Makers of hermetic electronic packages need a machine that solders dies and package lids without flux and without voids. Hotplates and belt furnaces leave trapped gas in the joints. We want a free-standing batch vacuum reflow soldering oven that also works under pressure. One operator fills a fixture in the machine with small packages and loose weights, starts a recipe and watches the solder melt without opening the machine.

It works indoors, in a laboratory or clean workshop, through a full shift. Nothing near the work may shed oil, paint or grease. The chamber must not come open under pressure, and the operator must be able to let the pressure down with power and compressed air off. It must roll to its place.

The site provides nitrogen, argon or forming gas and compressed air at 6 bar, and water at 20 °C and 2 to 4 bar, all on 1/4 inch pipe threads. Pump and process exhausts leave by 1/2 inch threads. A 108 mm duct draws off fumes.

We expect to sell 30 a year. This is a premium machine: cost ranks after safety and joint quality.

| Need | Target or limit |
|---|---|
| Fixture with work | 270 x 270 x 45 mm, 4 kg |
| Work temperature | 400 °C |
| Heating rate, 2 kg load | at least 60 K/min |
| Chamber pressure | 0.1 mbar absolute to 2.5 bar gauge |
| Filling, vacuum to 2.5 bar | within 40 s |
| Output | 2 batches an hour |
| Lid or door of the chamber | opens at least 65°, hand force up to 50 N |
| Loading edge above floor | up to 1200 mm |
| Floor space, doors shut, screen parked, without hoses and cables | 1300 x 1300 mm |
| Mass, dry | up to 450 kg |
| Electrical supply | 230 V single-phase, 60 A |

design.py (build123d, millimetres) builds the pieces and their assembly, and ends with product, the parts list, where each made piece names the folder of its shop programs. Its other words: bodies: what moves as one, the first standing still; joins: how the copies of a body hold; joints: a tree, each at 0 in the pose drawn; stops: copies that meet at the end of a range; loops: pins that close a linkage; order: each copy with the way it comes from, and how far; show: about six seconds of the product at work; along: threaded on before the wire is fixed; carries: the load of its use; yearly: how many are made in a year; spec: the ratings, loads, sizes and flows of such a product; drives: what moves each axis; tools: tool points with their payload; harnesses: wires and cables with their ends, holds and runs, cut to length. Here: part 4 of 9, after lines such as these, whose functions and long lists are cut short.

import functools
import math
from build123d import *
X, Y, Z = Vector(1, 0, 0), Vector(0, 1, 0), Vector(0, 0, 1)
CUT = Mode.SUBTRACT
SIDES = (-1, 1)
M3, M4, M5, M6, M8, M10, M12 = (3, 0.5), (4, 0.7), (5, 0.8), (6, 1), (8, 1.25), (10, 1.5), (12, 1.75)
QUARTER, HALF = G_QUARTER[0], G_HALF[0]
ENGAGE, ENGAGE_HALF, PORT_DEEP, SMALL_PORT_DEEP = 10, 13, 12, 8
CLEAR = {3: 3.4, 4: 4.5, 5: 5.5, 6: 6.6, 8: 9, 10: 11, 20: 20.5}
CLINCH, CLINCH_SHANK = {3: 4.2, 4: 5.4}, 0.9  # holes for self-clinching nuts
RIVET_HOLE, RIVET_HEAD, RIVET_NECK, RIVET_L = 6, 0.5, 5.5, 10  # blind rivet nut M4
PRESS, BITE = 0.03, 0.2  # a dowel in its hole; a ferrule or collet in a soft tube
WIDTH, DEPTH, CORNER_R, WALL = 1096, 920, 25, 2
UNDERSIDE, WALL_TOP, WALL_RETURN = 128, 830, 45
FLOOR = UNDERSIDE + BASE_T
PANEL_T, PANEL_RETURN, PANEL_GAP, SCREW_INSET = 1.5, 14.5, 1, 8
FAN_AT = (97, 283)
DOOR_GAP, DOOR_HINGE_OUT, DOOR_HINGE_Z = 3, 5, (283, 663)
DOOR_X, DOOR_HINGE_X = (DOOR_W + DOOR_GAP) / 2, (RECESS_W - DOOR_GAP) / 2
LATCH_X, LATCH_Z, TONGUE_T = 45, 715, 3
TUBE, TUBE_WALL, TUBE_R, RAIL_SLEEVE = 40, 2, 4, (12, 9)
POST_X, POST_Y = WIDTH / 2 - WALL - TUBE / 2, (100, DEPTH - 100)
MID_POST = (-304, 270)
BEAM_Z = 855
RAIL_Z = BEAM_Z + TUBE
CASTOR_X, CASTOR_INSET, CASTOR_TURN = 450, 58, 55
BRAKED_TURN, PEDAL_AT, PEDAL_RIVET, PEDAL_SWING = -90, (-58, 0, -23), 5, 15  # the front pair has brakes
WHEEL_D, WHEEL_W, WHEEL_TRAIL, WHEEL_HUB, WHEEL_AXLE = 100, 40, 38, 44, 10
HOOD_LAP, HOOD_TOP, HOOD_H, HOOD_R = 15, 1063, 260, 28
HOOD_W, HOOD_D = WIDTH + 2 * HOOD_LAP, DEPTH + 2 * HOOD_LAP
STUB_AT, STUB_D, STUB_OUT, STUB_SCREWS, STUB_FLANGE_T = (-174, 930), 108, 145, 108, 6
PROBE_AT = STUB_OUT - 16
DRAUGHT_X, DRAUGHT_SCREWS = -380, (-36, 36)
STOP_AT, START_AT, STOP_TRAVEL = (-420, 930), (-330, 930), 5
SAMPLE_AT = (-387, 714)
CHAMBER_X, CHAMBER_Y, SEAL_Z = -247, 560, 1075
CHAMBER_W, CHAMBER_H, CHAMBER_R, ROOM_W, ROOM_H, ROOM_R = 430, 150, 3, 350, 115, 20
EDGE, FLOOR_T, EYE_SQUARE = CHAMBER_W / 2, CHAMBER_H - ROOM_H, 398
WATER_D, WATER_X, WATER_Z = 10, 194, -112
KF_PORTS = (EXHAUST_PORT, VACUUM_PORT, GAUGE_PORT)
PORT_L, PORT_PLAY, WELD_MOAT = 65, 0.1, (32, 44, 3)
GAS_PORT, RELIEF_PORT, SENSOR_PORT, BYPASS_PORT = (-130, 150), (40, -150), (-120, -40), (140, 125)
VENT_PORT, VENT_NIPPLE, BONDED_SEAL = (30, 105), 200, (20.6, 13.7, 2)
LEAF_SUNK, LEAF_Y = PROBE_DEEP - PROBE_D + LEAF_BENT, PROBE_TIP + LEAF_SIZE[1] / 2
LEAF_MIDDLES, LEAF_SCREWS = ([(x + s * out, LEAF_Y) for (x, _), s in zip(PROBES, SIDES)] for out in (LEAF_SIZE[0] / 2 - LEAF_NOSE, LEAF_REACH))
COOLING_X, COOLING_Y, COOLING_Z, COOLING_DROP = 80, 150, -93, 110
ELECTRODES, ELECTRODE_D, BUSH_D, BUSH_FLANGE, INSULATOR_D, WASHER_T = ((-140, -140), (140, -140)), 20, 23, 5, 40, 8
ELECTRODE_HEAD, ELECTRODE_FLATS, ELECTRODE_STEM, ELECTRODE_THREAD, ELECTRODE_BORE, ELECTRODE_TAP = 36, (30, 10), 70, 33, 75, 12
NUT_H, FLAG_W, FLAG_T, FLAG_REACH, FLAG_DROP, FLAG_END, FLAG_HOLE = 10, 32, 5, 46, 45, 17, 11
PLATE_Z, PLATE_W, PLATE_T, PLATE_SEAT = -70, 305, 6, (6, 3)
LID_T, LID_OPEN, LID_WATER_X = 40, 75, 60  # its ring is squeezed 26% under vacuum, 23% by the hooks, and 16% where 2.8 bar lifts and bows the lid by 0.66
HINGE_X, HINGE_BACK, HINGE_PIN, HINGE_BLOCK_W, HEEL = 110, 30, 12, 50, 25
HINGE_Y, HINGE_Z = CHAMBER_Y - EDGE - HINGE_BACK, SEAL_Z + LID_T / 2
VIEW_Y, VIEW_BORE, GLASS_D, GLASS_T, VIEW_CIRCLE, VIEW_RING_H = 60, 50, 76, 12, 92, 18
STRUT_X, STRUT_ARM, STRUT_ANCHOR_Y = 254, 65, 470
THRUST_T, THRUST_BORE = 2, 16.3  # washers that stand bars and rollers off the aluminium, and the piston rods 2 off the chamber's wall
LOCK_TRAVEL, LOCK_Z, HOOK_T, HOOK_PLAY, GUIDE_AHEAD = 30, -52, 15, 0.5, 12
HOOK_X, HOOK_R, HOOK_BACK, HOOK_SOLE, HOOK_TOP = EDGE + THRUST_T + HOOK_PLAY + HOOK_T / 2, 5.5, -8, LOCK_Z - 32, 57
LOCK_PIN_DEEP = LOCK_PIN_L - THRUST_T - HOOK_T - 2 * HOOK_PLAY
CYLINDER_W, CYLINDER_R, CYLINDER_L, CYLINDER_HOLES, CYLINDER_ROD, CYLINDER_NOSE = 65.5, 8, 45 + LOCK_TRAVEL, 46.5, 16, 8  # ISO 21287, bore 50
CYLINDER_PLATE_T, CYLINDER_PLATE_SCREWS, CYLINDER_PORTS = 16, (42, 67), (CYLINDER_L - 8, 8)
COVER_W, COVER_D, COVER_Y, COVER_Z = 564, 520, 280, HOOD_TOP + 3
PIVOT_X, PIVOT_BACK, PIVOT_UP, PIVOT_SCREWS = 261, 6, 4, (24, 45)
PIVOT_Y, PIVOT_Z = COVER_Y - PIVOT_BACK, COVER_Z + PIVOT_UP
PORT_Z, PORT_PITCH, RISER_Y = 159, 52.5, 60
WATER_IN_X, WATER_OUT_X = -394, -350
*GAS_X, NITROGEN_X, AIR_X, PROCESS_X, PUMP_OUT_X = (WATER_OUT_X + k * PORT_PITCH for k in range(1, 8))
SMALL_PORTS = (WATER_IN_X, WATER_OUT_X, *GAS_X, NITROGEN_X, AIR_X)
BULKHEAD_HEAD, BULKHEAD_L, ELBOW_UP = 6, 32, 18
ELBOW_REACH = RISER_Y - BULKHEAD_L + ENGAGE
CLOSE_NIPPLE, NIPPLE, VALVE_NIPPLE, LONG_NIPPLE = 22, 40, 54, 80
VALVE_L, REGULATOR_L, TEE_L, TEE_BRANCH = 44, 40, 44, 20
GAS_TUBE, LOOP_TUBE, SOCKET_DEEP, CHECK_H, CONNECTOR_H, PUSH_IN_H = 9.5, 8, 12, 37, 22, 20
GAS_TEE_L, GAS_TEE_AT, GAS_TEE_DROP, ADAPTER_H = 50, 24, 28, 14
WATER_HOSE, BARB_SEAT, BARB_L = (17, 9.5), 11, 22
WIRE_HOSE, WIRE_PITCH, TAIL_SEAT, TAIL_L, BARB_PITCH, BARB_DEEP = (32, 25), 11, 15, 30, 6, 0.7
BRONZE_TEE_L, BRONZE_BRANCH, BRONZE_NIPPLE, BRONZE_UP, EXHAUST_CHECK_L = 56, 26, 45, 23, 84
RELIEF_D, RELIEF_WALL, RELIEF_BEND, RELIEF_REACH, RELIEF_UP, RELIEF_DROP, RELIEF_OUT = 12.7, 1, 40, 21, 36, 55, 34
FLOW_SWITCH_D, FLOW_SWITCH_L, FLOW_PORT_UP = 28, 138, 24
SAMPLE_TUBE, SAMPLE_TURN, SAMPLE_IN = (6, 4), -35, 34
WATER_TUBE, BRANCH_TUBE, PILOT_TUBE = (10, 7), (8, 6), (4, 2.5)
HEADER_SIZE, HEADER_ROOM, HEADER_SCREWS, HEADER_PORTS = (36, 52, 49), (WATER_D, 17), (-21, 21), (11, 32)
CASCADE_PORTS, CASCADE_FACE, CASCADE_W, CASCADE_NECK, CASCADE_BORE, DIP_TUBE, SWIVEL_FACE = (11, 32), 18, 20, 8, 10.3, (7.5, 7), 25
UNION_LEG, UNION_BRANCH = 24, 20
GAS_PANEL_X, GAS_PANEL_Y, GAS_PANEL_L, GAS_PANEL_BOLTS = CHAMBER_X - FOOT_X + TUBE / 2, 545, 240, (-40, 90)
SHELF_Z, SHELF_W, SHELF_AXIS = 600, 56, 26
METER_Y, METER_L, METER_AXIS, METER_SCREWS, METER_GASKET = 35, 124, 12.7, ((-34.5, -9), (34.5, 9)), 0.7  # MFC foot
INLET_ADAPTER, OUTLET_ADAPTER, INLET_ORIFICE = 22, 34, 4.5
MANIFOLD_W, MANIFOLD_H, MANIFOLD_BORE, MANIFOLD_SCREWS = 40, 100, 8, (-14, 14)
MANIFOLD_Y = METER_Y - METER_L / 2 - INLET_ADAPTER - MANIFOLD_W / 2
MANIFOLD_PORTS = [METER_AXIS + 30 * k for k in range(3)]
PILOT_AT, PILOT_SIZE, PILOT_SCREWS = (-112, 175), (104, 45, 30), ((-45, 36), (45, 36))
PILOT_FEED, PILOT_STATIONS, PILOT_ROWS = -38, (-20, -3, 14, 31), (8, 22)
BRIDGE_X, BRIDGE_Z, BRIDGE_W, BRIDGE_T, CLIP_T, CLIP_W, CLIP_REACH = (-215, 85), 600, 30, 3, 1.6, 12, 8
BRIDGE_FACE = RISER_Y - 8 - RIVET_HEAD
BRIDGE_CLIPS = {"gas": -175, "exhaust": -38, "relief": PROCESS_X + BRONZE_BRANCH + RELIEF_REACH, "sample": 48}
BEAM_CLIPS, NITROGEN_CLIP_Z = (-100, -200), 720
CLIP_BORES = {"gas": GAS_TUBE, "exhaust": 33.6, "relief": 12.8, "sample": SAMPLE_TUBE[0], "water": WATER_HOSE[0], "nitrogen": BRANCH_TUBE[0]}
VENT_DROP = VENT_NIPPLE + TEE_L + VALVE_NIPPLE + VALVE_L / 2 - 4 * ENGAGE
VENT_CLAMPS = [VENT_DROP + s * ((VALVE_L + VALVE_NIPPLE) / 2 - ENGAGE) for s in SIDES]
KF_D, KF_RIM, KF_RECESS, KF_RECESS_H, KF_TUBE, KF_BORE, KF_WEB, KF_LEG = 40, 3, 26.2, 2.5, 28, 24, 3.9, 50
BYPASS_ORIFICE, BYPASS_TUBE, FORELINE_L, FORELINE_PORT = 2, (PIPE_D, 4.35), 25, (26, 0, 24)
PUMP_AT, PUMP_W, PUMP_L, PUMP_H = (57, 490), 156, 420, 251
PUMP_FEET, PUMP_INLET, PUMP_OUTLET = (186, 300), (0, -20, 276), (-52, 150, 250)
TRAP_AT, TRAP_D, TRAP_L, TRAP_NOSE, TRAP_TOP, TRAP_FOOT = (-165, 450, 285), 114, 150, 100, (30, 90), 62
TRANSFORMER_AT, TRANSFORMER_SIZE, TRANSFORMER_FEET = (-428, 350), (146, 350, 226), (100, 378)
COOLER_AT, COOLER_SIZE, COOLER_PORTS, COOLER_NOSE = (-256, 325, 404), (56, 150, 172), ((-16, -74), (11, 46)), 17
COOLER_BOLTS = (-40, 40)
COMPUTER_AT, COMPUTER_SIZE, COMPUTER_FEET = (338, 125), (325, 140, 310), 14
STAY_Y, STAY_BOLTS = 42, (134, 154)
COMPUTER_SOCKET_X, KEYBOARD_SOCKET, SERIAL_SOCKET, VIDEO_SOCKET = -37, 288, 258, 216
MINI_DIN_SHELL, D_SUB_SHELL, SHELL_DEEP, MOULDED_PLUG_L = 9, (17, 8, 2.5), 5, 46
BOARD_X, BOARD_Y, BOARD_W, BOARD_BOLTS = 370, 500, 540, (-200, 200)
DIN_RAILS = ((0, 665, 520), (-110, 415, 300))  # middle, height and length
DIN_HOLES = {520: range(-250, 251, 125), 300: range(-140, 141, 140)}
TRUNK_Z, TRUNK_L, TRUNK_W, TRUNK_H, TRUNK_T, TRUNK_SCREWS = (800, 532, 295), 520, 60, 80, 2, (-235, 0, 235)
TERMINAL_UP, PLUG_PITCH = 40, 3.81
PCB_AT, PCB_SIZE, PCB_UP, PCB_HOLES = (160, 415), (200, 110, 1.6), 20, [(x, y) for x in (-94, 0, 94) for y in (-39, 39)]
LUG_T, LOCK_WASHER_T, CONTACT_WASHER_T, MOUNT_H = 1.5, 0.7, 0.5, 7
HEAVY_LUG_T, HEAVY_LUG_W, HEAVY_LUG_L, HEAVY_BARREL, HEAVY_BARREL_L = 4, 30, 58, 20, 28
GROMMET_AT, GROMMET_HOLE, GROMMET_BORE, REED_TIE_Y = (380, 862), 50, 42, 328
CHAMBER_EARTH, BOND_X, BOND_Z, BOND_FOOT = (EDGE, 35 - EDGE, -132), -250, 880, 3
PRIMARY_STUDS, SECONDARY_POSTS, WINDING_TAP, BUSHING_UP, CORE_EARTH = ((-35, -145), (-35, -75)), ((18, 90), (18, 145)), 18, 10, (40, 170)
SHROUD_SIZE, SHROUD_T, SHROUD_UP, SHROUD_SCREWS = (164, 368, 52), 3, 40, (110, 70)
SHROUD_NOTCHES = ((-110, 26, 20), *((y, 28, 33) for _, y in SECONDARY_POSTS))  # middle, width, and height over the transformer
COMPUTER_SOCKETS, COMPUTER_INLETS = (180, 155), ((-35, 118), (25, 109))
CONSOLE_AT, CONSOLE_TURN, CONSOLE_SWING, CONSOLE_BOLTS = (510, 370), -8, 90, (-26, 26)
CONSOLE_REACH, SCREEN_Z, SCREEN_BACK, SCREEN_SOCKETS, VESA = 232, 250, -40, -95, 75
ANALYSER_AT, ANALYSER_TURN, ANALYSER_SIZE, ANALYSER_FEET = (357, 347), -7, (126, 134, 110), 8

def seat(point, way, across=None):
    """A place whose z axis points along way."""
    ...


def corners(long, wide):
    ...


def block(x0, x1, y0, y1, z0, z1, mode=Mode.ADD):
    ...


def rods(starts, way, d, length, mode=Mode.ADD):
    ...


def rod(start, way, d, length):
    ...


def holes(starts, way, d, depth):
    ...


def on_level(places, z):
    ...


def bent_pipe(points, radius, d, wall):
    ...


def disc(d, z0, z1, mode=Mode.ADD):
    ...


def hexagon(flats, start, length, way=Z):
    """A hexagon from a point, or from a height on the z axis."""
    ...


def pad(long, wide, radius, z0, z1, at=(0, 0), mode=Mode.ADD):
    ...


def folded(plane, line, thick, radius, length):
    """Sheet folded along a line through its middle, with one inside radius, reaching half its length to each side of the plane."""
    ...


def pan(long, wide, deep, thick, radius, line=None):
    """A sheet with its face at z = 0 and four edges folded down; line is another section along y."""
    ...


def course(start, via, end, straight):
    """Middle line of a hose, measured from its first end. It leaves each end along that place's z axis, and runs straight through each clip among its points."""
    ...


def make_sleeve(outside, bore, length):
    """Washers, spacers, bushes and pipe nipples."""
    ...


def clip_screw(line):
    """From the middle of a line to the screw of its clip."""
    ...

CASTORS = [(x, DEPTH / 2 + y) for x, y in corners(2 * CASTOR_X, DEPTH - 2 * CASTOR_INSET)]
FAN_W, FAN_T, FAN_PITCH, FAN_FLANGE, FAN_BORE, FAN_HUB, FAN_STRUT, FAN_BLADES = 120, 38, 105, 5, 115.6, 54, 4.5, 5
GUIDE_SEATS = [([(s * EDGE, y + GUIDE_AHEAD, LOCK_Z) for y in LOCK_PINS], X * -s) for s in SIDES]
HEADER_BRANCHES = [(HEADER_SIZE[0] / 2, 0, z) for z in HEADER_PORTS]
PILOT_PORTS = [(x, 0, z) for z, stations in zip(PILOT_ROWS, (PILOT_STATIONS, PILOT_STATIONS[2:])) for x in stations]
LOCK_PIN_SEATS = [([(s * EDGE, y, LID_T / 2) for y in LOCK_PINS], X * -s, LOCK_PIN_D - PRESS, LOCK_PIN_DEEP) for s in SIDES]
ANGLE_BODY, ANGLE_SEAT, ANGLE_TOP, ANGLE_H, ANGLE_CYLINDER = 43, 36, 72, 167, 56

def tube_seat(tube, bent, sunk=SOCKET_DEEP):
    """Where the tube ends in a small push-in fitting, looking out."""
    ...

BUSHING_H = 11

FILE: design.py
def make_relief_elbow():
    """Male end along -x from the port's mouth, compression nut upward."""
    corner = (RELIEF_REACH, 0, 0)
    with BuildPart() as elbow:
        rod((-ENGAGE_HALF, 0, 0), X, HALF, ENGAGE_HALF + 10)
        block(RELIEF_REACH - 11, RELIEF_REACH + 11, -11, 11, -11, 11)
        rod(corner, Z, 17, RELIEF_UP - 14)
        hexagon(21, (RELIEF_REACH, 0, RELIEF_UP - 14), 14)
        holes([corner], -X, 9, RELIEF_REACH + ENGAGE_HALF)
        holes([(RELIEF_REACH, 0, RELIEF_UP)], -Z, 10, RELIEF_UP + 5)
        holes([(RELIEF_REACH, 0, RELIEF_UP)], -Z, RELIEF_D, SOCKET_DEEP)
    return elbow.part


def make_relief_pipe():
    """From its lower end up, forward and across to the relief valve."""
    return bent_pipe(RELIEF_RUN, RELIEF_BEND, RELIEF_D, RELIEF_WALL)


def make_hose(run, outside, bore=0):
    path = course(*run)
    with BuildPart() as hose:
        with BuildSketch(Plane(path @ 0, z_dir=path % 0)):
            Circle(outside / 2)
            if bore:
                Circle(bore / 2, mode=CUT)
        sweep(path=path)
    return hose.part


def make_wire_hose(run):
    path, (outside, _) = course(*run), WIRE_HOSE
    with BuildPart() as hose:
        add(make_hose(run, *WIRE_HOSE))
        shares = [length / path.length for length in range(2 * TAIL_L, int(path.length) - TAIL_L, WIRE_PITCH)]
        with Locations(*[seat(path @ share, path % share) for share in shares]):
            add(make_sleeve(outside + 1.6, outside - 2, 2))
    return hose.part


# ---------------------------------------------------------------- units in the cabinet

def make_cooler():
    """Finned coil about its middle; air passes along x, the return bends look to -y."""
    wide, long, high = COOLER_SIZE
    with BuildPart() as cooler:
        Box(wide, long, high)
        with GridLocations(0, 4, 1, 23):
            Box(wide, 3, high - 16, mode=CUT)
        holes([(wide / 2, y, z) for y, z in corners(FAN_PITCH, FAN_PITCH)], -X, 4, 10)
        holes([(-wide / 2, MID_POST[1] - COOLER_AT[1], z) for z in COOLER_BOLTS], X, 6, 12)
        holes([(x, -long / 2, z) for x, z in COOLER_PORTS], Y, 10, long)
    return cooler.part


def make_cooler_tubes():
    """The two ports with the tube between them, and the return bends of the other passes."""
    face = -COOLER_SIZE[1] / 2
    (x0, z0), (x1, z1) = COOLER_PORTS
    with BuildPart() as tubes:
        with BuildLine():
            FilletPolyline((x0, face, z0), (x0, 16 - face, z0), (x1, 16 - face, z1), (x1, face, z1), radius=14)
        with BuildSketch(Plane((x0, face, z0), z_dir=Y)):
            Circle(5)
            Circle(4.2, mode=CUT)
        sweep()
        mouths = [(x, face - COOLER_NOSE, z) for x, z in COOLER_PORTS]
        rods(mouths, Y, 18, COOLER_NOSE)
        holes(mouths, Y, 8.4, COOLER_NOSE)
        holes(mouths, Y, QUARTER, ENGAGE + 1)
        slant = X.rotate(Axis.Y, 40)
        for z in (-52, -27, -2, 23, 72):
            with BuildSketch(Plane(Vector(0, face, z) + slant * 13, z_dir=-Y)):
                Circle(5)
            revolve(axis=Axis((0, face, z), Y.cross(slant)), revolution_arc=180)
    return tubes.part


def make_transformer():
    wide, long, high = TRANSFORMER_SIZE
    with BuildPart() as transformer:
        pad(wide, TRANSFORMER_FEET[1] + 24, 4, 0, 4)
        pad(wide, long, 5, 4, high - 14)
        pad(wide + 3, long + 3, 6, high - 14, high)
        holes([(x, y, 0) for x, y in corners(*TRANSFORMER_FEET)], Z, CLEAR[8], 4)
        primary, secondary = (on_level(places, high + BUSHING_UP) for places in (PRIMARY_STUDS, SECONDARY_POSTS))
        rods(primary, -Z, 18, BUSHING_UP)  # studs of the primary and tapped posts of the secondary
        rods(primary, Z, M6[0], 12)
        with Locations(*secondary):  # a barrier on each side of the lug
            Box(HEAVY_LUG_W, HEAVY_LUG_W + 8, 2 * BUSHING_UP)
            Box(HEAVY_LUG_W, HEAVY_LUG_W + 0.2, BUSHING_UP, align=(Align.CENTER, Align.CENTER, Align.MIN), mode=CUT)
        holes(secondary, -Z, M10[0], WINDING_TAP)
        rod((CORE_EARTH[0], -long / 2, CORE_EARTH[1]), -Y, M6[0], 12)
        disc(25, high, high + 8)  # boss for a lifting eye
        holes([(0, 0, high + 8)], -Z, M10[0], WINDING_TAP)
        holes(on_level(corners(*SHROUD_SCREWS), high), -Z, M4[0], 10)
    return transformer.part


def make_terminal_shroud():
    """From the middle of its top. It keeps drips and fingers off the transformer's terminals; the cables leave toward +x."""
    wide, long, deep = SHROUD_SIZE
    with BuildPart() as shroud:
        pan(wide, long, deep, SHROUD_T, SHROUD_T)
        with BuildSketch(Plane.YZ.offset(wide / 2)):
            for y, across, high in SHROUD_NOTCHES:
                with Locations((y, -deep)):
                    RectangleRounded(across, 2 * (deep - SHROUD_T - SHROUD_UP + high), 8)
        extrude(amount=-SHROUD_T, mode=CUT)
        holes(on_level(corners(*SHROUD_SCREWS), 0), -Z, CLEAR[4], SHROUD_T)
    return shroud.part


def make_shroud_pillar():
    with BuildPart() as pillar:
        hexagon(8, 0, SHROUD_UP)
        disc(M4[0], -8, 0)
        disc(M4[0], SHROUD_UP - 10, SHROUD_UP, CUT)
    return pillar.part


def make_computer():
    """Tower on its feet; the sockets look to -x."""
    long, wide, high = COMPUTER_SIZE
    with BuildPart() as case:
        block(-long / 2, long / 2, -wide / 2, wide / 2, 0, high)
        fillet(case.edges().filter_by(Axis.X), 4)
        block(-long / 2, 6 - long / 2, 5 - wide / 2, wide / 2 - 5, 5, high - 5, CUT)
        rods([(x, y, 0) for x, y in corners(long - 110, wide - 30)], -Z, 20, COMPUTER_FEET)
        with BuildSketch(Plane((-62, -wide / 2, 228), X, -Y)):  # side vent
            with GridLocations(9, 9, 12, 14):
                Rectangle(5.5, 5.5)
        extrude(amount=-2, mode=CUT)
    return case.part


def make_computer_back():
    """In its own plane, x toward the machine's rear."""
    _, wide, high = COMPUTER_SIZE
    with BuildPart() as back:
        block(5 - wide / 2, wide / 2 - 5, 5, high - 5, -6, -2)
        for (x, y), high in (*(((COMPUTER_SOCKET_X, y), 7) for y in COMPUTER_SOCKETS), *((at, 11) for at in COMPUTER_INLETS)):
            block(x - 15, x + 15, y - high, y + high, -2, 3)
            block(x - 12, x + 12, y - high + 3, y + high - 3, 1, 3, CUT)
        rod((COMPUTER_SOCKET_X, KEYBOARD_SOCKET, 3), -Z, 14, SHELL_DEEP)
        holes([(COMPUTER_SOCKET_X, KEYBOARD_SOCKET, 3)], -Z, MINI_DIN_SHELL, SHELL_DEEP)
        long, across, radius = D_SUB_SHELL
        for y in (SERIAL_SOCKET, VIDEO_SOCKET):
            pad(12.5, 31, 1, 3 - SHELL_DEEP, 3, (COMPUTER_SOCKET_X, y))
            pad(across, long, radius, 3 - SHELL_DEEP, 3, (COMPUTER_SOCKET_X, y), CUT)
        for y in (30, 50, 70, 90):  # card slots
            block(-50, 45, y - 6, y + 6, -3, -2, CUT)
        with BuildSketch(Plane((28, 205, -2))):  # fan grille
            with GridLocations(9, 9, 7, 19):
                Rectangle(6, 6)
        extrude(amount=-4, mode=CUT)
    return back.part


def cable_boot():
    """The ribbed tail of a moulded plug."""
    disc(7, 0, MOULDED_PLUG_L)
    rods([(0, 0, MOULDED_PLUG_L - 3 * k) for k in range(4)], -Z, 9, 1.5)


def make_keyboard_plug():
    with BuildPart() as plug:
        disc(13, 0, MOULDED_PLUG_L - 12)
        fillet(plug.edges().group_by(Axis.Z)[-1], 2.5)
        disc(MINI_DIN_SHELL + PRESS, -SHELL_DEEP, 0)
        cable_boot()
    return plug.part


def make_d_sub_plug():
    long, across, radius = D_SUB_SHELL
    with BuildPart() as plug:
        with BuildSketch(Plane.YZ):
            Polygon((16, 0), (16, 16), (7, MOULDED_PLUG_L - 12), (-7, MOULDED_PLUG_L - 12), (-16, 16), (-16, 0), align=None)
        extrude(amount=7.5, both=True)
        fillet(plug.edges().filter_by_position(Axis.Z, 1, MOULDED_PLUG_L), 2)
        rods([(0, s * 12.5, 0) for s in SIDES], Z, 5, 32)  # thumb screws
        pad(across + PRESS, long + PRESS, radius, -SHELL_DEEP, 0)
        cable_boot()
    return plug.part

def make_computer_stay():
    """Hangs from the frame and holds the computer down; from the outer corner of its lower end."""
    foot = FLOOR + COMPUTER_FEET + COMPUTER_SIZE[2]
    high = RAIL_Z + TUBE / 2 - 4 - foot
    with BuildPart() as stay:
        folded(Plane.XY.offset(high / 2), [(50, WALL / 2), (WALL / 2, WALL / 2), (WALL / 2, 125)], WALL, WALL, high)
        block(0, 50, 0, POST_Y[0] + TUBE / 2 + 3 - STAY_Y, BEAM_Z - TUBE / 2 - 5 - foot, high, CUT)
        holes([(0, y - STAY_Y, RAIL_Z - foot) for y in STAY_BOLTS], X, CLEAR[6], WALL)
    return stay.part


# ---------------------------------------------------------------- switchgear

# Rail, places along it, and width, height, depth and terminals in a row
SWITCHGEAR = {
    "Earth block": (0, [-212], (35.6, 70, 62, 4)),
    "Heater breaker": (0, [-176], (35.6, 85, 68, 2)),
    "Branch breaker": (0, [-140, -104], (35.6, 85, 68, 2)),
    "Outlet breaker": (0, [-68], (35.6, 85, 68, 2)),
    "Heater contactor": (0, [-22.5], (55, 114, 130, 5)),
    "Pump contactor": (0, [28], (45, 58, 73, 5)),
    "Thyristor unit": (0, [96], (90, 130, 140, 5)),
    "Power supply": (0, [190], (60, 125, 113, 4)),
    "Safety relay": (1, [-211], (45, 100, 115, 6)),
    "Temperature limiter": (1, [-177], (22.5, 100, 115, 4)),
    "Controller": (1, [-110.5], (110, 100, 70, 21)),
    "Analogue module": (1, [-20.5], (70, 100, 70, 12)),
}
END_STOP_W, END_STOPS = 8, ((-234, 145.2, 155.8, 224.2), (-237.7, 18.7))
DIN_SCREWS = [(middle + x, z) for middle, z, length in DIN_RAILS for x in DIN_HOLES[length]]
TRUNK_FIXINGS = [(x, z) for z in TRUNK_Z for x in TRUNK_SCREWS]

# Terminals that one bundle reaches: the copy, its upper (1) or lower (-1) row, and the first and last pole
TERMINALS = {
    "earth_outlet": ("Earth block-1", 1, 1, 1), "earth_computer": ("Earth block-1", 1, 2, 2), "earth_psu": ("Earth block-1", 1, 3, 4),
    **{f"earth_{name}": ("Earth block-1", -1, k, k) for k, name in enumerate(("feed", "chamber", "core", "pump"), 1)},
    "q1_in": ("Heater breaker-1", -1, 1, 2), "q1_out": ("Heater breaker-1", 1, 1, 2),
    **{f"q{k + 1}_{way}": (copy, side, 1, 2) for k, copy in enumerate(("Branch breaker-1", "Branch breaker-2", "Outlet breaker-1"), 1) for way, side in (("in", -1), ("out", 1))},
    "k1_in": ("Heater contactor-1", 1, 1, 2), "k1_line": ("Heater contactor-1", -1, 1, 1), "k1_return": ("Heater contactor-1", -1, 2, 2), "k1_coil": ("Heater contactor-1", -1, 4, 5),
    "k2_in": ("Pump contactor-1", 1, 1, 2), "k2_out": ("Pump contactor-1", -1, 1, 2), "k2_coil": ("Pump contactor-1", -1, 4, 5),
    "scr_earth": ("Thyristor unit-1", 1, 1, 1), "scr_supply": ("Thyristor unit-1", 1, 4, 5),
    "scr_in": ("Thyristor unit-1", -1, 1, 1), "scr_out": ("Thyristor unit-1", -1, 2, 2), "scr_demand": ("Thyristor unit-1", -1, 4, 5),
    "psu_in": ("Power supply-1", 1, 1, 2), "psu_earth": ("Power supply-1", 1, 3, 3), "psu_out": ("Power supply-1", -1, 1, 2),
    "safety": ("Safety relay-1", 1, 1, 4), "safety_in": ("Safety relay-1", -1, 1, 6),
    "limiter": ("Temperature limiter-1", 1, 1, 4), "limiter_in": ("Temperature limiter-1", -1, 1, 2),
    "controller": ("Controller-1", 1, 1, 21), "link": ("Controller-1", -1, 3, 5),
    "analogue_out": ("Analogue module-1", 1, 1, 2), "analogue_in": ("Analogue module-1", -1, 1, 11),
}

# The interlock board. Its chain runs SAFE (stop button), REAR, SIDE, GUARDS (panels and doors), DRAUGHT, SHUT, HOOKED, LOCKED, WATER, READY (limiter).
# LOCKED closes the relay that feeds the gas valves, and READY that of the heater contactor.
# LOCKED or UNLOCKED closes that of the nitrogen valve, which cools the work and breaks the vacuum under the unlocked lid.
# SHUT feeds the locking valve, so that the hooks can't close under an open lid.
# The chamber's pressure switch makes NO_PRESSURE from SAFE. It alone feeds the unlocking, vacuum and bypass valves, so that no program and no shorted driver opens them under pressure.
# The controller asks the transmitter as well, and stops the gas if the switch has not opened at 0.2 bar.
# Each driver's feed and amps
COILS = {**dict.fromkeys(("GAS1", "GAS2", "GAS3"), ("GAS_FEED", 0.84)), "NITROGEN": ("VENT_FEED", 0.42),
         "EXHAUST": ("SAFE", 0.04), **dict.fromkeys(("VACUUM", "UNLOCK"), ("NO_PRESSURE", 0.04)), "LOCK": ("SHUT", 0.04), "BYPASS": ("NO_PRESSURE", 0.42),
         "INLET": ("GAS_FEED", 0.42), "HEAT": ("HEAT_FEED", 0.35), "PUMP": ("SAFE", 0.2)}
CHANNELS = tuple(COILS)
REPORTS = ("SAFE", "GUARDS", "DRAUGHT", "LOCKED", "READY", "UNLOCKED", "NO_PRESSURE")
# Upper (1) or lower (-1) edge, place along it, and the nets of its pins
PLUGS = {
    "J1": (1, 84, ("+24V_IN", "GND")),
    "J2": (-1, -63, (*(net for channel in CHANNELS[:4] for net in (COILS[channel][0], channel)), "+24V", "GND", "SAFE", "REAR", "LOCKED", "WATER")),
    "J3": (-1, -9, tuple(net for channel in CHANNELS[4:10] for net in (COILS[channel][0], channel))),
    "J4": (-1, 45, ("REAR", "SIDE", "GUARDS", "DRAUGHT", "DRAUGHT", "SHUT", "SHUT", "HOOKED", "HOOKED", "LOCKED", "+24V", "FREE", "FREE", "UNLOCKED")),
    "J5": (-1, 84, ("SIDE", "GUARDS", "SAFE", "NO_PRESSURE")),
    "J6": (1, 36, ("+24V", "GND", "+24V_COILS", "SAFE", "+24V", "GND", "WATER", "READY", "+24V", "GND", "HEAT_FEED", "HEAT", "SAFE", "PUMP")),
    "J7": (1, -60, tuple(f"{channel}_ON" for channel in reversed(CHANNELS))),
    "J8": (1, -18, REPORTS),
}


def poles(name):
    """Where these terminals lie on the mounting plate, by number."""
    copy, side, first, last = TERMINALS[name]
    piece, _, number = copy.rpartition("-")
    rail, places, (wide, high, _, count) = SWITCHGEAR[piece]
    return {k: Vector(places[int(number) - 1] + ((k - 0.5) / count - 0.5) * wide, DIN_RAILS[rail][1] + side * high / 2, TERMINAL_UP) for k in range(first, last + 1)}


def mouth(name):
    """The middle of some terminals or of a plug, on the mounting plate."""
    if name in PLUGS:
        side, x, _ = PLUGS[name]
        return Vector(PCB_AT[0] + x, PCB_AT[1] + side * PCB_SIZE[1] / 2, PCB_UP + 5)
    return sum(poles(name).values(), Vector()) / len(poles(name))


def trunk_of(name):
    return min(range(len(TRUNK_Z)), key=lambda k: abs(TRUNK_Z[k] - mouth(name).Y))


def make_mounting_plate():
    """A channel on end, from the middle of its lower back edge."""
    high = RAIL_Z - TUBE / 2 - FLOOR
    with BuildPart() as plate:
        folded(Plane.XZ, [(TUBE, WALL / 2), (WALL / 2, WALL / 2), (WALL / 2, high - WALL / 2), (TUBE, high - WALL / 2)], WALL, WALL, BOARD_W)
        holes([(TUBE / 2, y, 0) for y in BOARD_BOLTS], Z, CLEAR[6], high)
        holes([(0, y, z - FLOOR) for y, z in DIN_SCREWS + TRUNK_FIXINGS], X, CLINCH[4], WALL)
        holes([(0, PCB_AT[0] + y, PCB_AT[1] + z - FLOOR) for y, z in PCB_HOLES], X, CLINCH[3], WALL)
    return plate.part


def make_din_rail(length):
    """EN 60715, 35 x 7.5."""
    with BuildPart() as rail:
        folded(Plane.YZ, [(-17.5, 7), (-13, 7), (-13, 0.5), (13, 0.5), (13, 7), (17.5, 7)], 1, 0.5, length)
        holes([(x, 0, 0) for x in DIN_HOLES[length]], Z, CLEAR[4], 1)
    return rail.part


def make_trunking(k):
    """Slotted wiring duct; fingers are broken out where a bundle leaves."""
    half, root = TRUNK_W / 2, 12
    with BuildPart() as duct:
        block(-TRUNK_L / 2, TRUNK_L / 2, -half, half, 0, TRUNK_H)
        block(-TRUNK_L / 2, TRUNK_L / 2, -half - 0.6, half + 0.6, TRUNK_H - 3, TRUNK_H)  # beads for the lid
        block(-TRUNK_L / 2, TRUNK_L / 2, TRUNK_T - half, half - TRUNK_T, TRUNK_T, TRUNK_H, CUT)
        with Locations((0, 0, root + TRUNK_H / 2)):
            with GridLocations(20, 0, TRUNK_L // 20 - 1, 1):
                Box(8, 2 * TRUNK_W, TRUNK_H, mode=CUT)
            gaps = {(10 * round(mouth(name).X / 10), math.copysign(half, mouth(name).Y - TRUNK_Z[k])) for name in (*TERMINALS, *PLUGS) if trunk_of(name) == k}
            for x, y in sorted(gaps):
                with Locations((x, y)):
                    Box(28 if x % 20 else 48, 4 * TRUNK_T, TRUNK_H, mode=CUT)
        holes([(x, 0, 0) for x in TRUNK_SCREWS], Z, CLEAR[4], TRUNK_T)
    return duct.part


def make_trunking_lid():
    half = TRUNK_W / 2
    with BuildPart() as lid:
        block(-TRUNK_L / 2, TRUNK_L / 2, -half - TRUNK_T, half + TRUNK_T, -6, 1.5)
        block(-TRUNK_L / 2, TRUNK_L / 2, -half - 0.1, half + 0.1, -6, 0, CUT)
        block(-TRUNK_L / 2, TRUNK_L / 2, -half - 0.65, half + 0.65, -3.05, 0, CUT)
    return lid.part


def make_interlock_board():
    long, wide, thick = PCB_SIZE
    with BuildPart() as board:
        Box(long, wide, thick, align=(Align.CENTER, Align.CENTER, Align.MIN))
        holes(on_level(PCB_HOLES, 0), Z, 3.2, thick)
    return board.part


def make_standoff():
    with BuildPart() as standoff:
        hexagon(5.5, 0, PCB_UP)
        disc(M3[0], -6, 0)
        disc(M3[0], PCB_UP - 7, PCB_UP, CUT)
    return standoff.part


def rail_foot(wide):
    block(-wide / 2, wide / 2, -17.55, 17.55, 6.45, 7.5, CUT)
    block(-wide / 2, wide / 2, -17, 17, 3, 7.5, CUT)


def make_end_stop():
    with BuildPart() as stop:
        block(-END_STOP_W / 2, END_STOP_W / 2, -24, 24, 3, 35)
        chamfer(stop.edges().filter_by(Axis.X).group_by(Axis.Z)[-1], 8)
        rail_foot(END_STOP_W)
    return stop.part


def make_bond_stud():
    """Its foot is masked from the coat, and takes the lug."""
    with BuildPart() as stud:
        disc(14, 0, BOND_FOOT)
        disc(M6[0], 0, BOND_FOOT + 12)
    return stud.part


def make_tie_mount():
    """Self-adhesive; the tie passes under its bridge along y."""
    with BuildPart() as mount:
        pad(25, 25, 3, 0, 2)
        block(-7, 7, -5, 5, 2, MOUNT_H)
        block(-4, 4, -5, 5, 2, MOUNT_H - 2, CUT)
    return mount.part


def make_grommet():
    with BuildPart() as grommet:
        disc(GROMMET_HOLE + 6, 0, 3)
        disc(GROMMET_HOLE, -WALL, 0)
        with Locations((0, 0, -WALL)):  # barb
            Cone(GROMMET_HOLE / 2 - 1, GROMMET_HOLE / 2 + 0.7, 5, align=(Align.CENTER, Align.CENTER, Align.MAX))
        disc(GROMMET_BORE, -WALL - 5, 3, CUT)
        fillet(grommet.edges().group_by(Axis.Z)[-1], 2)
    return grommet.part


def make_rail_device(wide, high, deep, poles):
    """A housing that clips on the rail, with a row of screw terminals above and below."""
    shoulder, pitch = 7.5 + 0.7 * deep, wide / poles
    row = [(k + 0.5) * pitch - wide / 2 for k in range(poles)]
    with BuildPart() as device:
        block(-wide / 2, wide / 2, -high / 2, high / 2, 3, shoulder)
        block(-wide / 2, wide / 2, 18 - high / 2, high / 2 - 18, shoulder, 7.5 + deep)
        rail_foot(wide)
        for s in SIDES:
            holes([(x, s * high / 2, TERMINAL_UP) for x in row], Y * -s, min(8, 0.6 * pitch), 8)
            holes([(x, s * (high / 2 - 9), shoulder) for x in row], -Z, min(7, 0.6 * pitch), 4)
    return device.part


def make_thyristor_unit():
    with BuildPart() as unit:
        add(make_rail_device(*SWITCHGEAR["Thyristor unit"][2]))
        with Locations(*[(s * 33, 0, z) for s in SIDES for z in range(52, 100, 8)]):  # heat sink
            Box(24, 130, 5, mode=CUT)
    return unit.part


# ---------------------------------------------------------------- places

FLIP, ON_END, ALONG_Y = Rot(180, 0, 0), Rot(0, -90, 0), Rot(0, 0, 90)
REAR, FRONT = seat((0, 0, 0), -Y, X), seat((0, DEPTH, 0), Y, -X)
FLANKS = [seat((s * WIDTH / 2, DEPTH / 2, 0), X * s, Y * s) for s in SIDES]
CHAMBER, COVER = Pos(CHAMBER_X, CHAMBER_Y, SEAL_Z), Pos(CHAMBER_X, COVER_Y, COVER_Z)
APRON = Pos(CHAMBER_X, 0, HOOD_TOP)
BOARD = seat((BOARD_X + WALL, BOARD_Y, 0), X, Y)
STUB = REAR * Pos(*STUB_AT, HOOD_LAP)
STUB_TUBE = STUB * Rot(0, 0, 12)
PROBE = STUB_TUBE * seat((0, -STUB_D / 2, PROBE_AT), -Y)
DRAUGHT_SWITCH = Pos(DRAUGHT_X, POST_Y[0], BEAM_Z + TUBE / 2 + RIVET_HEAD)
ARM = Pos(*CONSOLE_AT, HOOD_TOP) * Rot(0, 0, CONSOLE_TURN)
ANALYSER_PLACE = Pos(*ANALYSER_AT, HOOD_TOP) * Rot(0, 0, ANALYSER_TURN)
SCREEN = ARM * seat((SCREEN_BACK, CONSOLE_REACH, SCREEN_Z), -X, -Y)
CASTOR_SEATS = [Pos(x, y, UNDERSIDE) for x, y in CASTORS]
FORKS = [place * Rot(0, 0, turn) for place, turn in zip(CASTOR_SEATS, [CASTOR_TURN] * 2 + [BRAKED_TURN] * 2)]
WHEELS = [fork * seat((-WHEEL_TRAIL, 0, WHEEL_D / 2 - UNDERSIDE), Y) for fork in FORKS]
FANS = [REAR * Pos(*FAN_AT, -PANEL_T) * FLIP, Pos(*COOLER_AT) * seat((COOLER_SIZE[0] / 2, 0, 0), X, Y)]
FAN_GUARDS = [REAR * Pos(*FAN_AT), *(fan * Pos(0, 0, FAN_T) for fan in FANS)]  # the inner two
HOOD_CORNERS = [Pos(x, DEPTH / 2 + y, HOOD_TOP - HOOD_R) * Rot(0, 0, turn)
                for (x, y), turn in zip(corners(HOOD_W - 2 * HOOD_R, HOOD_D - 2 * HOOD_R), (180, 270, 90, 0))]
BUTTONS = [FRONT * Pos(*at, HOOD_LAP) for at in (STOP_AT, START_AT)]
LATCHES = [FRONT * Pos(s * LATCH_X, LATCH_Z) for s in SIDES]
DOOR_HINGES = [[FRONT * Pos(s * DOOR_HINGE_X, z, DOOR_HINGE_OUT) for z in DOOR_HINGE_Z] for s in SIDES]
PIVOTS = [Pos(CHAMBER_X + s * PIVOT_X, PIVOT_Y, PIVOT_Z) for s in SIDES]
HINGES = [Pos(CHAMBER_X + s * HINGE_X, HINGE_Y, HINGE_Z) for s in SIDES]
CYLINDER_PLATES = [CHAMBER * seat((s * HOOK_X, -EDGE, LOCK_Z), -Y, X * s) for s in SIDES]
CYLINDERS = [CHAMBER * seat((s * HOOK_X, -EDGE - CYLINDER_PLATE_T, LOCK_Z), -Y, X) for s in SIDES]
LID_PINS, GUIDE_PINS = ([CHAMBER * seat(Vector(mouth) + way * LOCK_PIN_DEEP, -way) for mouths, way, *_ in seats for mouth in mouths] for seats in (LOCK_PIN_SEATS, GUIDE_SEATS))
ROLLERS = [pin * Pos(0, 0, LOCK_PIN_DEEP + THRUST_T + HOOK_PLAY) for pin in LID_PINS + GUIDE_PINS]
ELECTRODE_SEATS = [CHAMBER * Pos(x, y, -ROOM_H) for x, y in ELECTRODES]
VIEWPORT = CHAMBER * Pos(0, VIEW_Y, LID_T)
BOAT = CHAMBER * Pos(0, 0, PLATE_Z + PLATE_T)
LEAF_SEATS = [BOAT * Pos(x, y, -LEAF_SUNK) for x, y in LEAF_SCREWS]
STRUT_FOOT, STRUT_HEAD = Vector(CHAMBER_X, STRUT_ANCHOR_Y, RAIL_Z), Vector(CHAMBER_X, HINGE_Y + STRUT_ARM, HINGE_Z)
STRUT_WAY = (STRUT_HEAD - STRUT_FOOT).normalized()
LID_STUDS, ANCHOR_STUDS = ([seat(at + X * s * EDGE, X * s, Y) for s in SIDES] for at in (STRUT_HEAD, STRUT_FOOT))


def raised(places, z):
    return [place * Pos(0, 0, z) for place in places]


def behind(places, z):
    """Facing the other way, z behind each place: where a nut goes."""
    return [place * Pos(0, 0, -z) * FLIP for place in places]


def halves(places):
    return [half for place in places for half in (place, place * FLIP)]


def pattern(place, offsets, z=0):
    return [place * Pos(x, y, z) for x, y in offsets]


def jambs(walls, middle, half, turns):
    return [wall * Pos(0, middle) * Rot(0, 0, turn) * Pos(0, half) for wall in walls for turn in turns]


def under(*ports):
    """Mouths in the chamber's underside, looking down."""
    return [CHAMBER * Pos(x, y, -CHAMBER_H) * FLIP for x, y in ports]


def service(*xs):
    return [REAR * Pos(x, PORT_Z) for x in xs]


def nippled(mouths, length):
    """Where the next fitting begins, on a nipple of that length."""
    return raised(mouths, length - 2 * ENGAGE)


def square_run(start, end, ways):
    """Corners of a pipe that runs along each axis in turn, from its first end."""
    points = [Vector()]
    for way in ways:
        points.append(points[-1] + way * (end - start).dot(way))
    return points


def clipped(line, foot, out, along):
    """A clip's place, from the point of its face that the line passes over."""
    return seat(Vector(foot) + out * (CLIP_BORES[line] / 2 + CLIP_T + RIVET_HEAD), along, out.cross(along))


# The risers, mouth by mouth from the elbows up
RISER_ELBOWS = [seat((x, RISER_Y, PORT_Z), Z.rotate(Axis.Y, -35 if x == WATER_IN_X else 0), -Y) for x in SMALL_PORTS]
COOLER_ELBOWS = [Pos(*COOLER_AT) * seat((x, -COOLER_SIZE[1] / 2 - COOLER_NOSE - ELBOW_REACH + ENGAGE, z), Z.rotate(Axis.Y, lean), Y)
                 for (x, z), lean in zip(COOLER_PORTS, (-35, 62))]
WATER_FOOT, *GAS_FEET, NITROGEN_FOOT, AIR_FOOT = (Pos(x, RISER_Y, PORT_Z + ELBOW_UP) for x in SMALL_PORTS[1:])
LOWER_VALVES = nippled(GAS_FEET[:2], NIPPLE) + nippled(GAS_FEET[2:], LONG_NIPPLE) + nippled([NITROGEN_FOOT], NIPPLE)
*UPPER_VALVES, NITROGEN_REGULATOR = nippled(raised(LOWER_VALVES, VALVE_L), NIPPLE)
CHECK_VALVES = raised(UPPER_VALVES, VALVE_L)
FLOW_SWITCH, AIR_REGULATOR = nippled([WATER_FOOT, AIR_FOOT], NIPPLE)
NITROGEN_OUT, AIR_OUT = raised([NITROGEN_REGULATOR, AIR_REGULATOR], REGULATOR_L)
GAUGE_TEES = raised(nippled([NITROGEN_OUT], NIPPLE) + nippled([AIR_OUT], CLOSE_NIPPLE), TEE_L / 2)
PUSH_INS = raised(service(NITROGEN_X, AIR_X), BULKHEAD_HEAD) + [tee * seat((0, TEE_BRANCH, 0), Y) for tee in GAUGE_TEES]
GAS_TEES = raised(service(GAS_X[0]), BULKHEAD_HEAD + ADAPTER_H) + raised(service(*GAS_X[1:]), BULKHEAD_HEAD)
BALL_VALVES = [seat((x, 2 * ENGAGE - BULKHEAD_HEAD - VALVE_NIPPLE - VALVE_L / 2, PORT_Z), stem, -Y) for x, stem in ((WATER_IN_X, -X.rotate(Axis.Y, -15)), (WATER_OUT_X, Z))]
LEVERS = [valve * Rot(0, 0, -90) for valve in BALL_VALVES]
HEADERS = [CHAMBER * seat((s * WATER_X, -EDGE, WATER_Z), -Y, X * -s) for s in (1, -1)]  # supply, return
BARBS = [*raised([RISER_ELBOWS[0], *COOLER_ELBOWS], ELBOW_UP), *raised(HEADERS, HEADER_SIZE[2]),
         FLOW_SWITCH * seat((0, TEE_BRANCH, FLOW_PORT_UP), Y)]  # in the order in which the water passes
SWIVELS = [seat((CHAMBER_X + s * LID_WATER_X, HINGE_Y, HINGE_Z), X * -s, Y) for s in (1, -1)]
CASCADES = [CHAMBER * seat((x, y, -ROOM_H - ELECTRODE_STEM), -Z, X * -x) for x, y in ELECTRODES[::-1]]
FLAGS = raised(under(*ELECTRODES), BUSH_FLANGE + NUT_H)
FLAG_STUDS = [flag * seat((0, FLAG_REACH, FLAG_DROP), Y) for flag in FLAGS]
# Lid supply and return, electrode supply and return, and the two ends of the link between the electrodes
BRANCH_FITTINGS = [*(header * seat(branch, X) for ports in (HEADER_BRANCHES, HEADER_BRANCHES[::-1]) for header, branch in zip(HEADERS, ports)),
                   *(cascade * seat((CASCADE_FACE, 0, z), X) for cascade, z in zip(CASCADES, CASCADE_PORTS))]
BRANCH_ELBOWS = [*(seat(place.position, Plane(place).z_dir, -Z) for place in raised(SWIVELS, SWIVEL_FACE)),
                 *(seat((cascade * Pos(CASCADE_FACE, 0, z)).position, Plane(cascade).x_dir, -Y) for cascade, z in zip(CASCADES, CASCADE_PORTS[::-1]))]
COOLING_TEE = CHAMBER * Pos(0, COOLING_Y, COOLING_Z - COOLING_DROP + SOCKET_DEEP - UNION_LEG)
COOLING_CHECK = behind([COOLING_TEE], UNION_BRANCH)[0]
GAS_PANEL = Pos(GAS_PANEL_X, GAS_PANEL_Y, SHELF_Z)
MANIFOLD, METER_PLACE = GAS_PANEL * Pos(-SHELF_AXIS, MANIFOLD_Y), GAS_PANEL * Pos(-SHELF_AXIS, METER_Y) * ALONG_Y
MANIFOLD_SEATS = behind(pattern(MANIFOLD, [(x, 0) for x in MANIFOLD_SCREWS]), WALL)
# The inlet valve shuts the gas train off at the chamber, as the flow controller is not tight
INLET_VALVE, BYPASS_VALVE = (mouth * Pos(0, 0, VALVE_L / 2) * Rot(0, 0, 180) for mouth in nippled(under(GAS_PORT, BYPASS_PORT), NIPPLE))
GAS_GLAND = INLET_VALVE * Pos(0, 0, VALVE_L / 2)
# Behind the front doors, a dial shows the chamber's pressure and a hand valve lets it down, with power and air off
VENT_TEE = nippled(under(VENT_PORT), VENT_NIPPLE)[0] * Pos(0, 0, TEE_L / 2) * Rot(0, 0, 180)
CHAMBER_GAUGE = VENT_TEE * seat((0, TEE_BRANCH, 0), Y, X)
VENT_POST = under(VENT_PORT)[0]
VENT_VALVE = seat((VENT_POST * Pos(0, 0, VENT_DROP)).position, Y, -Z)
VENT_GRIPS = [VENT_POST * Pos(0, 0, z) for z in VENT_CLAMPS]
METER_BEADS = [METER_PLACE * seat((s * METER_L / 2, 0, METER_AXIS), X * s) for s in SIDES]
GAS_PIPE = [(METER_BEADS[1] * Pos(0, 0, OUTLET_ADAPTER - SOCKET_DEEP)).position, (GAS_GLAND * Pos(0, 0, CONNECTOR_H - SOCKET_DEEP)).position]
GAS_RUN = square_run(*GAS_PIPE, (Y, X, Z))
PILOT_BASE = GAS_PANEL * seat((0, *PILOT_AT), -X, Z)
PILOT_INLET = PILOT_BASE * seat((PILOT_FEED, 0, PILOT_SIZE[2] / 2), -Y)
PILOT_OUTLETS = [PILOT_BASE * seat(port, -Y) for port in PILOT_PORTS]
CONNECTORS = [MANIFOLD * seat((0, -MANIFOLD_W / 2, z), -Y) for z in MANIFOLD_PORTS]
RELIEF_VALVE = nippled(under(RELIEF_PORT), LONG_NIPPLE)[0]
BRONZE_GAP = BRONZE_NIPPLE - 2 * ENGAGE_HALF
BRONZE_MOUTHS = [Pos(PROCESS_X, RISER_Y, PORT_Z + BRONZE_UP + k * (BRONZE_GAP + BRONZE_TEE_L)) for k in range(3)]
BRONZE_TEES = [tee * Rot(0, 0, turn) for tee, turn in zip(raised(BRONZE_MOUTHS, BRONZE_GAP + BRONZE_TEE_L / 2), (0, SAMPLE_TURN))]
SAMPLE_BUSH = BRONZE_TEES[1] * seat((BRONZE_BRANCH, 0, 0), X, Z)
SAMPLE_ELBOW = SAMPLE_BUSH * Pos(0, 0, BUSHING_H)
RELIEF_ELBOW = BRONZE_TEES[0] * Pos(BRONZE_BRANCH, 0, 0)
RELIEF_PIPE = [(RELIEF_ELBOW * Pos(RELIEF_REACH, 0, RELIEF_UP - SOCKET_DEEP)).position, (RELIEF_VALVE * Pos(RELIEF_OUT - SOCKET_DEEP, 0, RELIEF_DROP)).position]
RELIEF_RUN = square_run(*RELIEF_PIPE, (Z, Y, X))
HOSE_TAILS = [*raised(service(PROCESS_X, PUMP_OUT_X), BULKHEAD_HEAD), *raised(BRONZE_MOUTHS[2:], BRONZE_GAP + EXHAUST_CHECK_L), *behind(service(PUMP_OUT_X), BULKHEAD_L)]

# KF joints, each given by the face that is there first
KF_SIDE = seat((KF_LEG, 0, KF_LEG), X, Z)
STUB_FACES = [face * Rot(0, 0, 180) for face in raised(under(*KF_PORTS), PORT_L)]
*ANGLE_VALVES, VACUUM_GAUGE = raised(under(*KF_PORTS), PORT_L + KF_WEB)
PUMP, TRAP = Pos(*PUMP_AT, FLOOR), Pos(*TRAP_AT)
PUMP_FACES = [PUMP * Pos(*PUMP_INLET), PUMP * Pos(*PUMP_OUTLET)]
KF_ELBOWS = raised([PUMP_FACES[1] * Rot(0, 0, -120), TRAP * Pos(0, *TRAP_TOP) * Rot(0, 0, -90)], KF_WEB)
TAIL_FACES = [ANGLE_VALVES[0] * KF_SIDE, ANGLE_VALVES[1] * KF_SIDE, PUMP_FACES[0], KF_ELBOWS[0] * KF_SIDE]
TRAP_FACES = [TRAP * Pos(0, *TRAP_TOP) * Rot(0, 0, 90), TRAP * seat((0, -TRAP_NOSE, 0), -Y, Z), KF_ELBOWS[1] * KF_SIDE]
KF_JOINTS = raised([*STUB_FACES, *TAIL_FACES, PUMP_FACES[1] * Rot(0, 0, 90)], KF_WEB / 2)
TRAP_JOINTS = [joint * FLIP for joint in raised(TRAP_FACES, KF_WEB / 2)]
KF_TAILS = raised(TAIL_FACES, KF_WEB)
BYPASS_GLANDS = [BYPASS_VALVE * Pos(0, 0, VALVE_L / 2), KF_TAILS[1] * seat(FORELINE_PORT, X)]
PILOT_ELBOWS = [seat(valve.position, -Z, -X) for valve in raised(ANGLE_VALVES, ANGLE_H)]
LOCK_ELBOWS = [seat((cylinder * Pos(0, -CYLINDER_W / 2, z)).position, -Z, -Y.rotate(Axis.Z, s * turn)) for cylinder, s in zip(CYLINDERS, SIDES) for z, turn in zip(CYLINDER_PORTS, (0, 20))]

CLIPS = {line: [clipped(line, (x, BRIDGE_FACE, BRIDGE_Z), Y, Z)] for line, x in BRIDGE_CLIPS.items()}
CLIPS["gas"] += [clipped("gas", (MID_POST[0] - TUBE / 2, MID_POST[1], SHELF_Z + z), -X, Y) for z in MANIFOLD_PORTS]
CLIPS["water"] = [clipped("water", (x, POST_Y[0] + TUBE / 2, BEAM_Z), Y, Z) for x in BEAM_CLIPS]
CLIPS["nitrogen"] = [clipped("nitrogen", (MID_POST[0] + TUBE / 2, MID_POST[1], NITROGEN_CLIP_Z), X, Y)]
CLIP_SCREWS = [clip * seat((clip_screw(line), CLIP_T - CLIP_BORES[line] / 2, 0), Y) for line, clips in CLIPS.items() for clip in clips]

# Hoses: first end, places on the way, second end, and how far each end stays straight. None is bent to less than three diameters inside
WATER_ENDS = raised(BARBS, BARB_SEAT)
WIRE_ENDS = raised([KF_TAILS[0], KF_TAILS[1] * Pos(0, 0, FORELINE_L), *KF_TAILS[2:], *HOSE_TAILS[2:]], TAIL_SEAT)
GAS_STARTS, GAS_ENDS = raised(CHECK_VALVES, CHECK_H - SOCKET_DEEP), raised(CONNECTORS, CONNECTOR_H - SOCKET_DEEP)
TEE_RUNS = raised(GAS_TEES, GAS_TEE_L - SOCKET_DEEP)
TEE_DROPS = [tee * seat((0, SOCKET_DEEP - GAS_TEE_DROP, GAS_TEE_AT), -Y) for tee in GAS_TEES]
FEED_HOSE = (WATER_ENDS[0], [(-477, 70, 300), (-483, 87, 400), (-441, 113, 452), (-395, 141, 457), (-348, 181, 426)], WATER_ENDS[1], BARB_L + 3)
WALL_HOSE = (WATER_ENDS[2], [(-150, 202, 505), (-112, 190, 620), CLIPS["water"][0], (-83, 172, 948)], WATER_ENDS[3], BARB_L + 3)
RETURN_HOSE = (WATER_ENDS[4], [(-397, 176, 976), (-294, 144, 978), CLIPS["water"][1] * FLIP, (-95, 150, 505), (-63, 150, 413), (-67, 152, 346), (-105, 156, 295), (-201, 183, 241),
                               (-290, 194, 221), (-332, 166, 220)], WATER_ENDS[5], BARB_L + 3)
EXHAUST_HOSE = (WIRE_ENDS[0], [(61, 479, 802), (108, 386, 788), (67, 263, 772), (-15, 124, 732), CLIPS["exhaust"][0] * FLIP], WIRE_ENDS[4], TAIL_L + 4)
VACUUM_HOSE = (WIRE_ENDS[1], [(85, 597, 778), (133, 552, 694), (81, 485, 556)], WIRE_ENDS[2], TAIL_L + 4)
PUMP_HOSE = (WIRE_ENDS[3], [(-97, 443, 451), (-113, 336, 443), (-102, 256, 370), (-73, 224, 279), (-5, 170, 186)], WIRE_ENDS[5], TAIL_L + 4)
BYPASS_ENDS = raised(BYPASS_GLANDS, CONNECTOR_H - SOCKET_DEEP)
BYPASS_LINE = (BYPASS_ENDS[0], [(-105, 682, 745), (-78, 647, 706)], BYPASS_ENDS[1], SOCKET_DEEP + 4)
GAS_WAYS = ([(-288, 64, 405), (-274, 102, 455), (-305, 175, 570), CLIPS["gas"][1]], [(-245, 63, 415), (-244, 100, 470), (-295, 170, 600), CLIPS["gas"][2]],
            [CLIPS["gas"][0], (-225, 105, 700), (-310, 190, 682), CLIPS["gas"][3]])
BRANCH_SEATS, ELBOW_SEATS = ([place * tube_seat(WATER_TUBE, bent) for place in places] for places, bent in ((BRANCH_FITTINGS, False), (BRANCH_ELBOWS, True)))
LID_TUBES = [(BRANCH_SEATS[k], [], ELBOW_SEATS[k], SOCKET_DEEP + 4) for k in (0, 1)]
ELECTRODE_TUBES = [(BRANCH_SEATS[k], [(CHAMBER_X + x, y, 926)], ELBOW_SEATS[k], SOCKET_DEEP + 2) for k, x, y in ((2, 94, 316), (3, -101, 336))]
ELECTRODE_LINK = (BRANCH_SEATS[4], [(CHAMBER_X, 444, 870)], BRANCH_SEATS[5], SOCKET_DEEP + 2)

NITROGEN_LINE = (PUSH_INS[2] * Pos(0, 0, 4), [(-150, 150, 400), (-200, 160, 560), (-262, 195, 690), CLIPS["nitrogen"][0], (-255, 600, 712)],
                 COOLING_CHECK * Pos(0, 0, CHECK_H - SOCKET_DEEP), 18)
SAMPLE_LINE = (SAMPLE_ELBOW * tube_seat(SAMPLE_TUBE, True), [CLIPS["sample"][0], (10, 38, 715), (-150, 45, 765), (-310, 95, 735), (-372, 82, 717)],
               behind([REAR * Pos(*SAMPLE_AT)], SAMPLE_IN - SOCKET_DEEP)[0], SOCKET_DEEP + 4)
GAS_LINES = [(start, via, end, SOCKET_DEEP + 4) for start, via, end in zip(GAS_STARTS, GAS_WAYS, GAS_ENDS)]
GAS_LOOPS = [(TEE_DROPS[k], [(x + 5, -47, 92), (x + 23, -68, 66), (x + 43, -94, 94), (x + 52, -90, 143)], TEE_RUNS[k + 1], SOCKET_DEEP + 4) for k, x in enumerate(GAS_X[:2])]
GAS_SUPPLY = (TEE_DROPS[2], [(-178, -48, 80), (-150, -105, 22)], seat((-125, -220, LOOP_TUBE / 2 + 1), Y), SOCKET_DEEP + 4)
NITROGEN_SUPPLY = (PUSH_INS[0] * Pos(0, 0, 4), [(-130, -72, 146), (-111, -112, 100), (-92, -160, 28)], seat((-80, -240, LOOP_TUBE / 2 + 1), Y), 20)
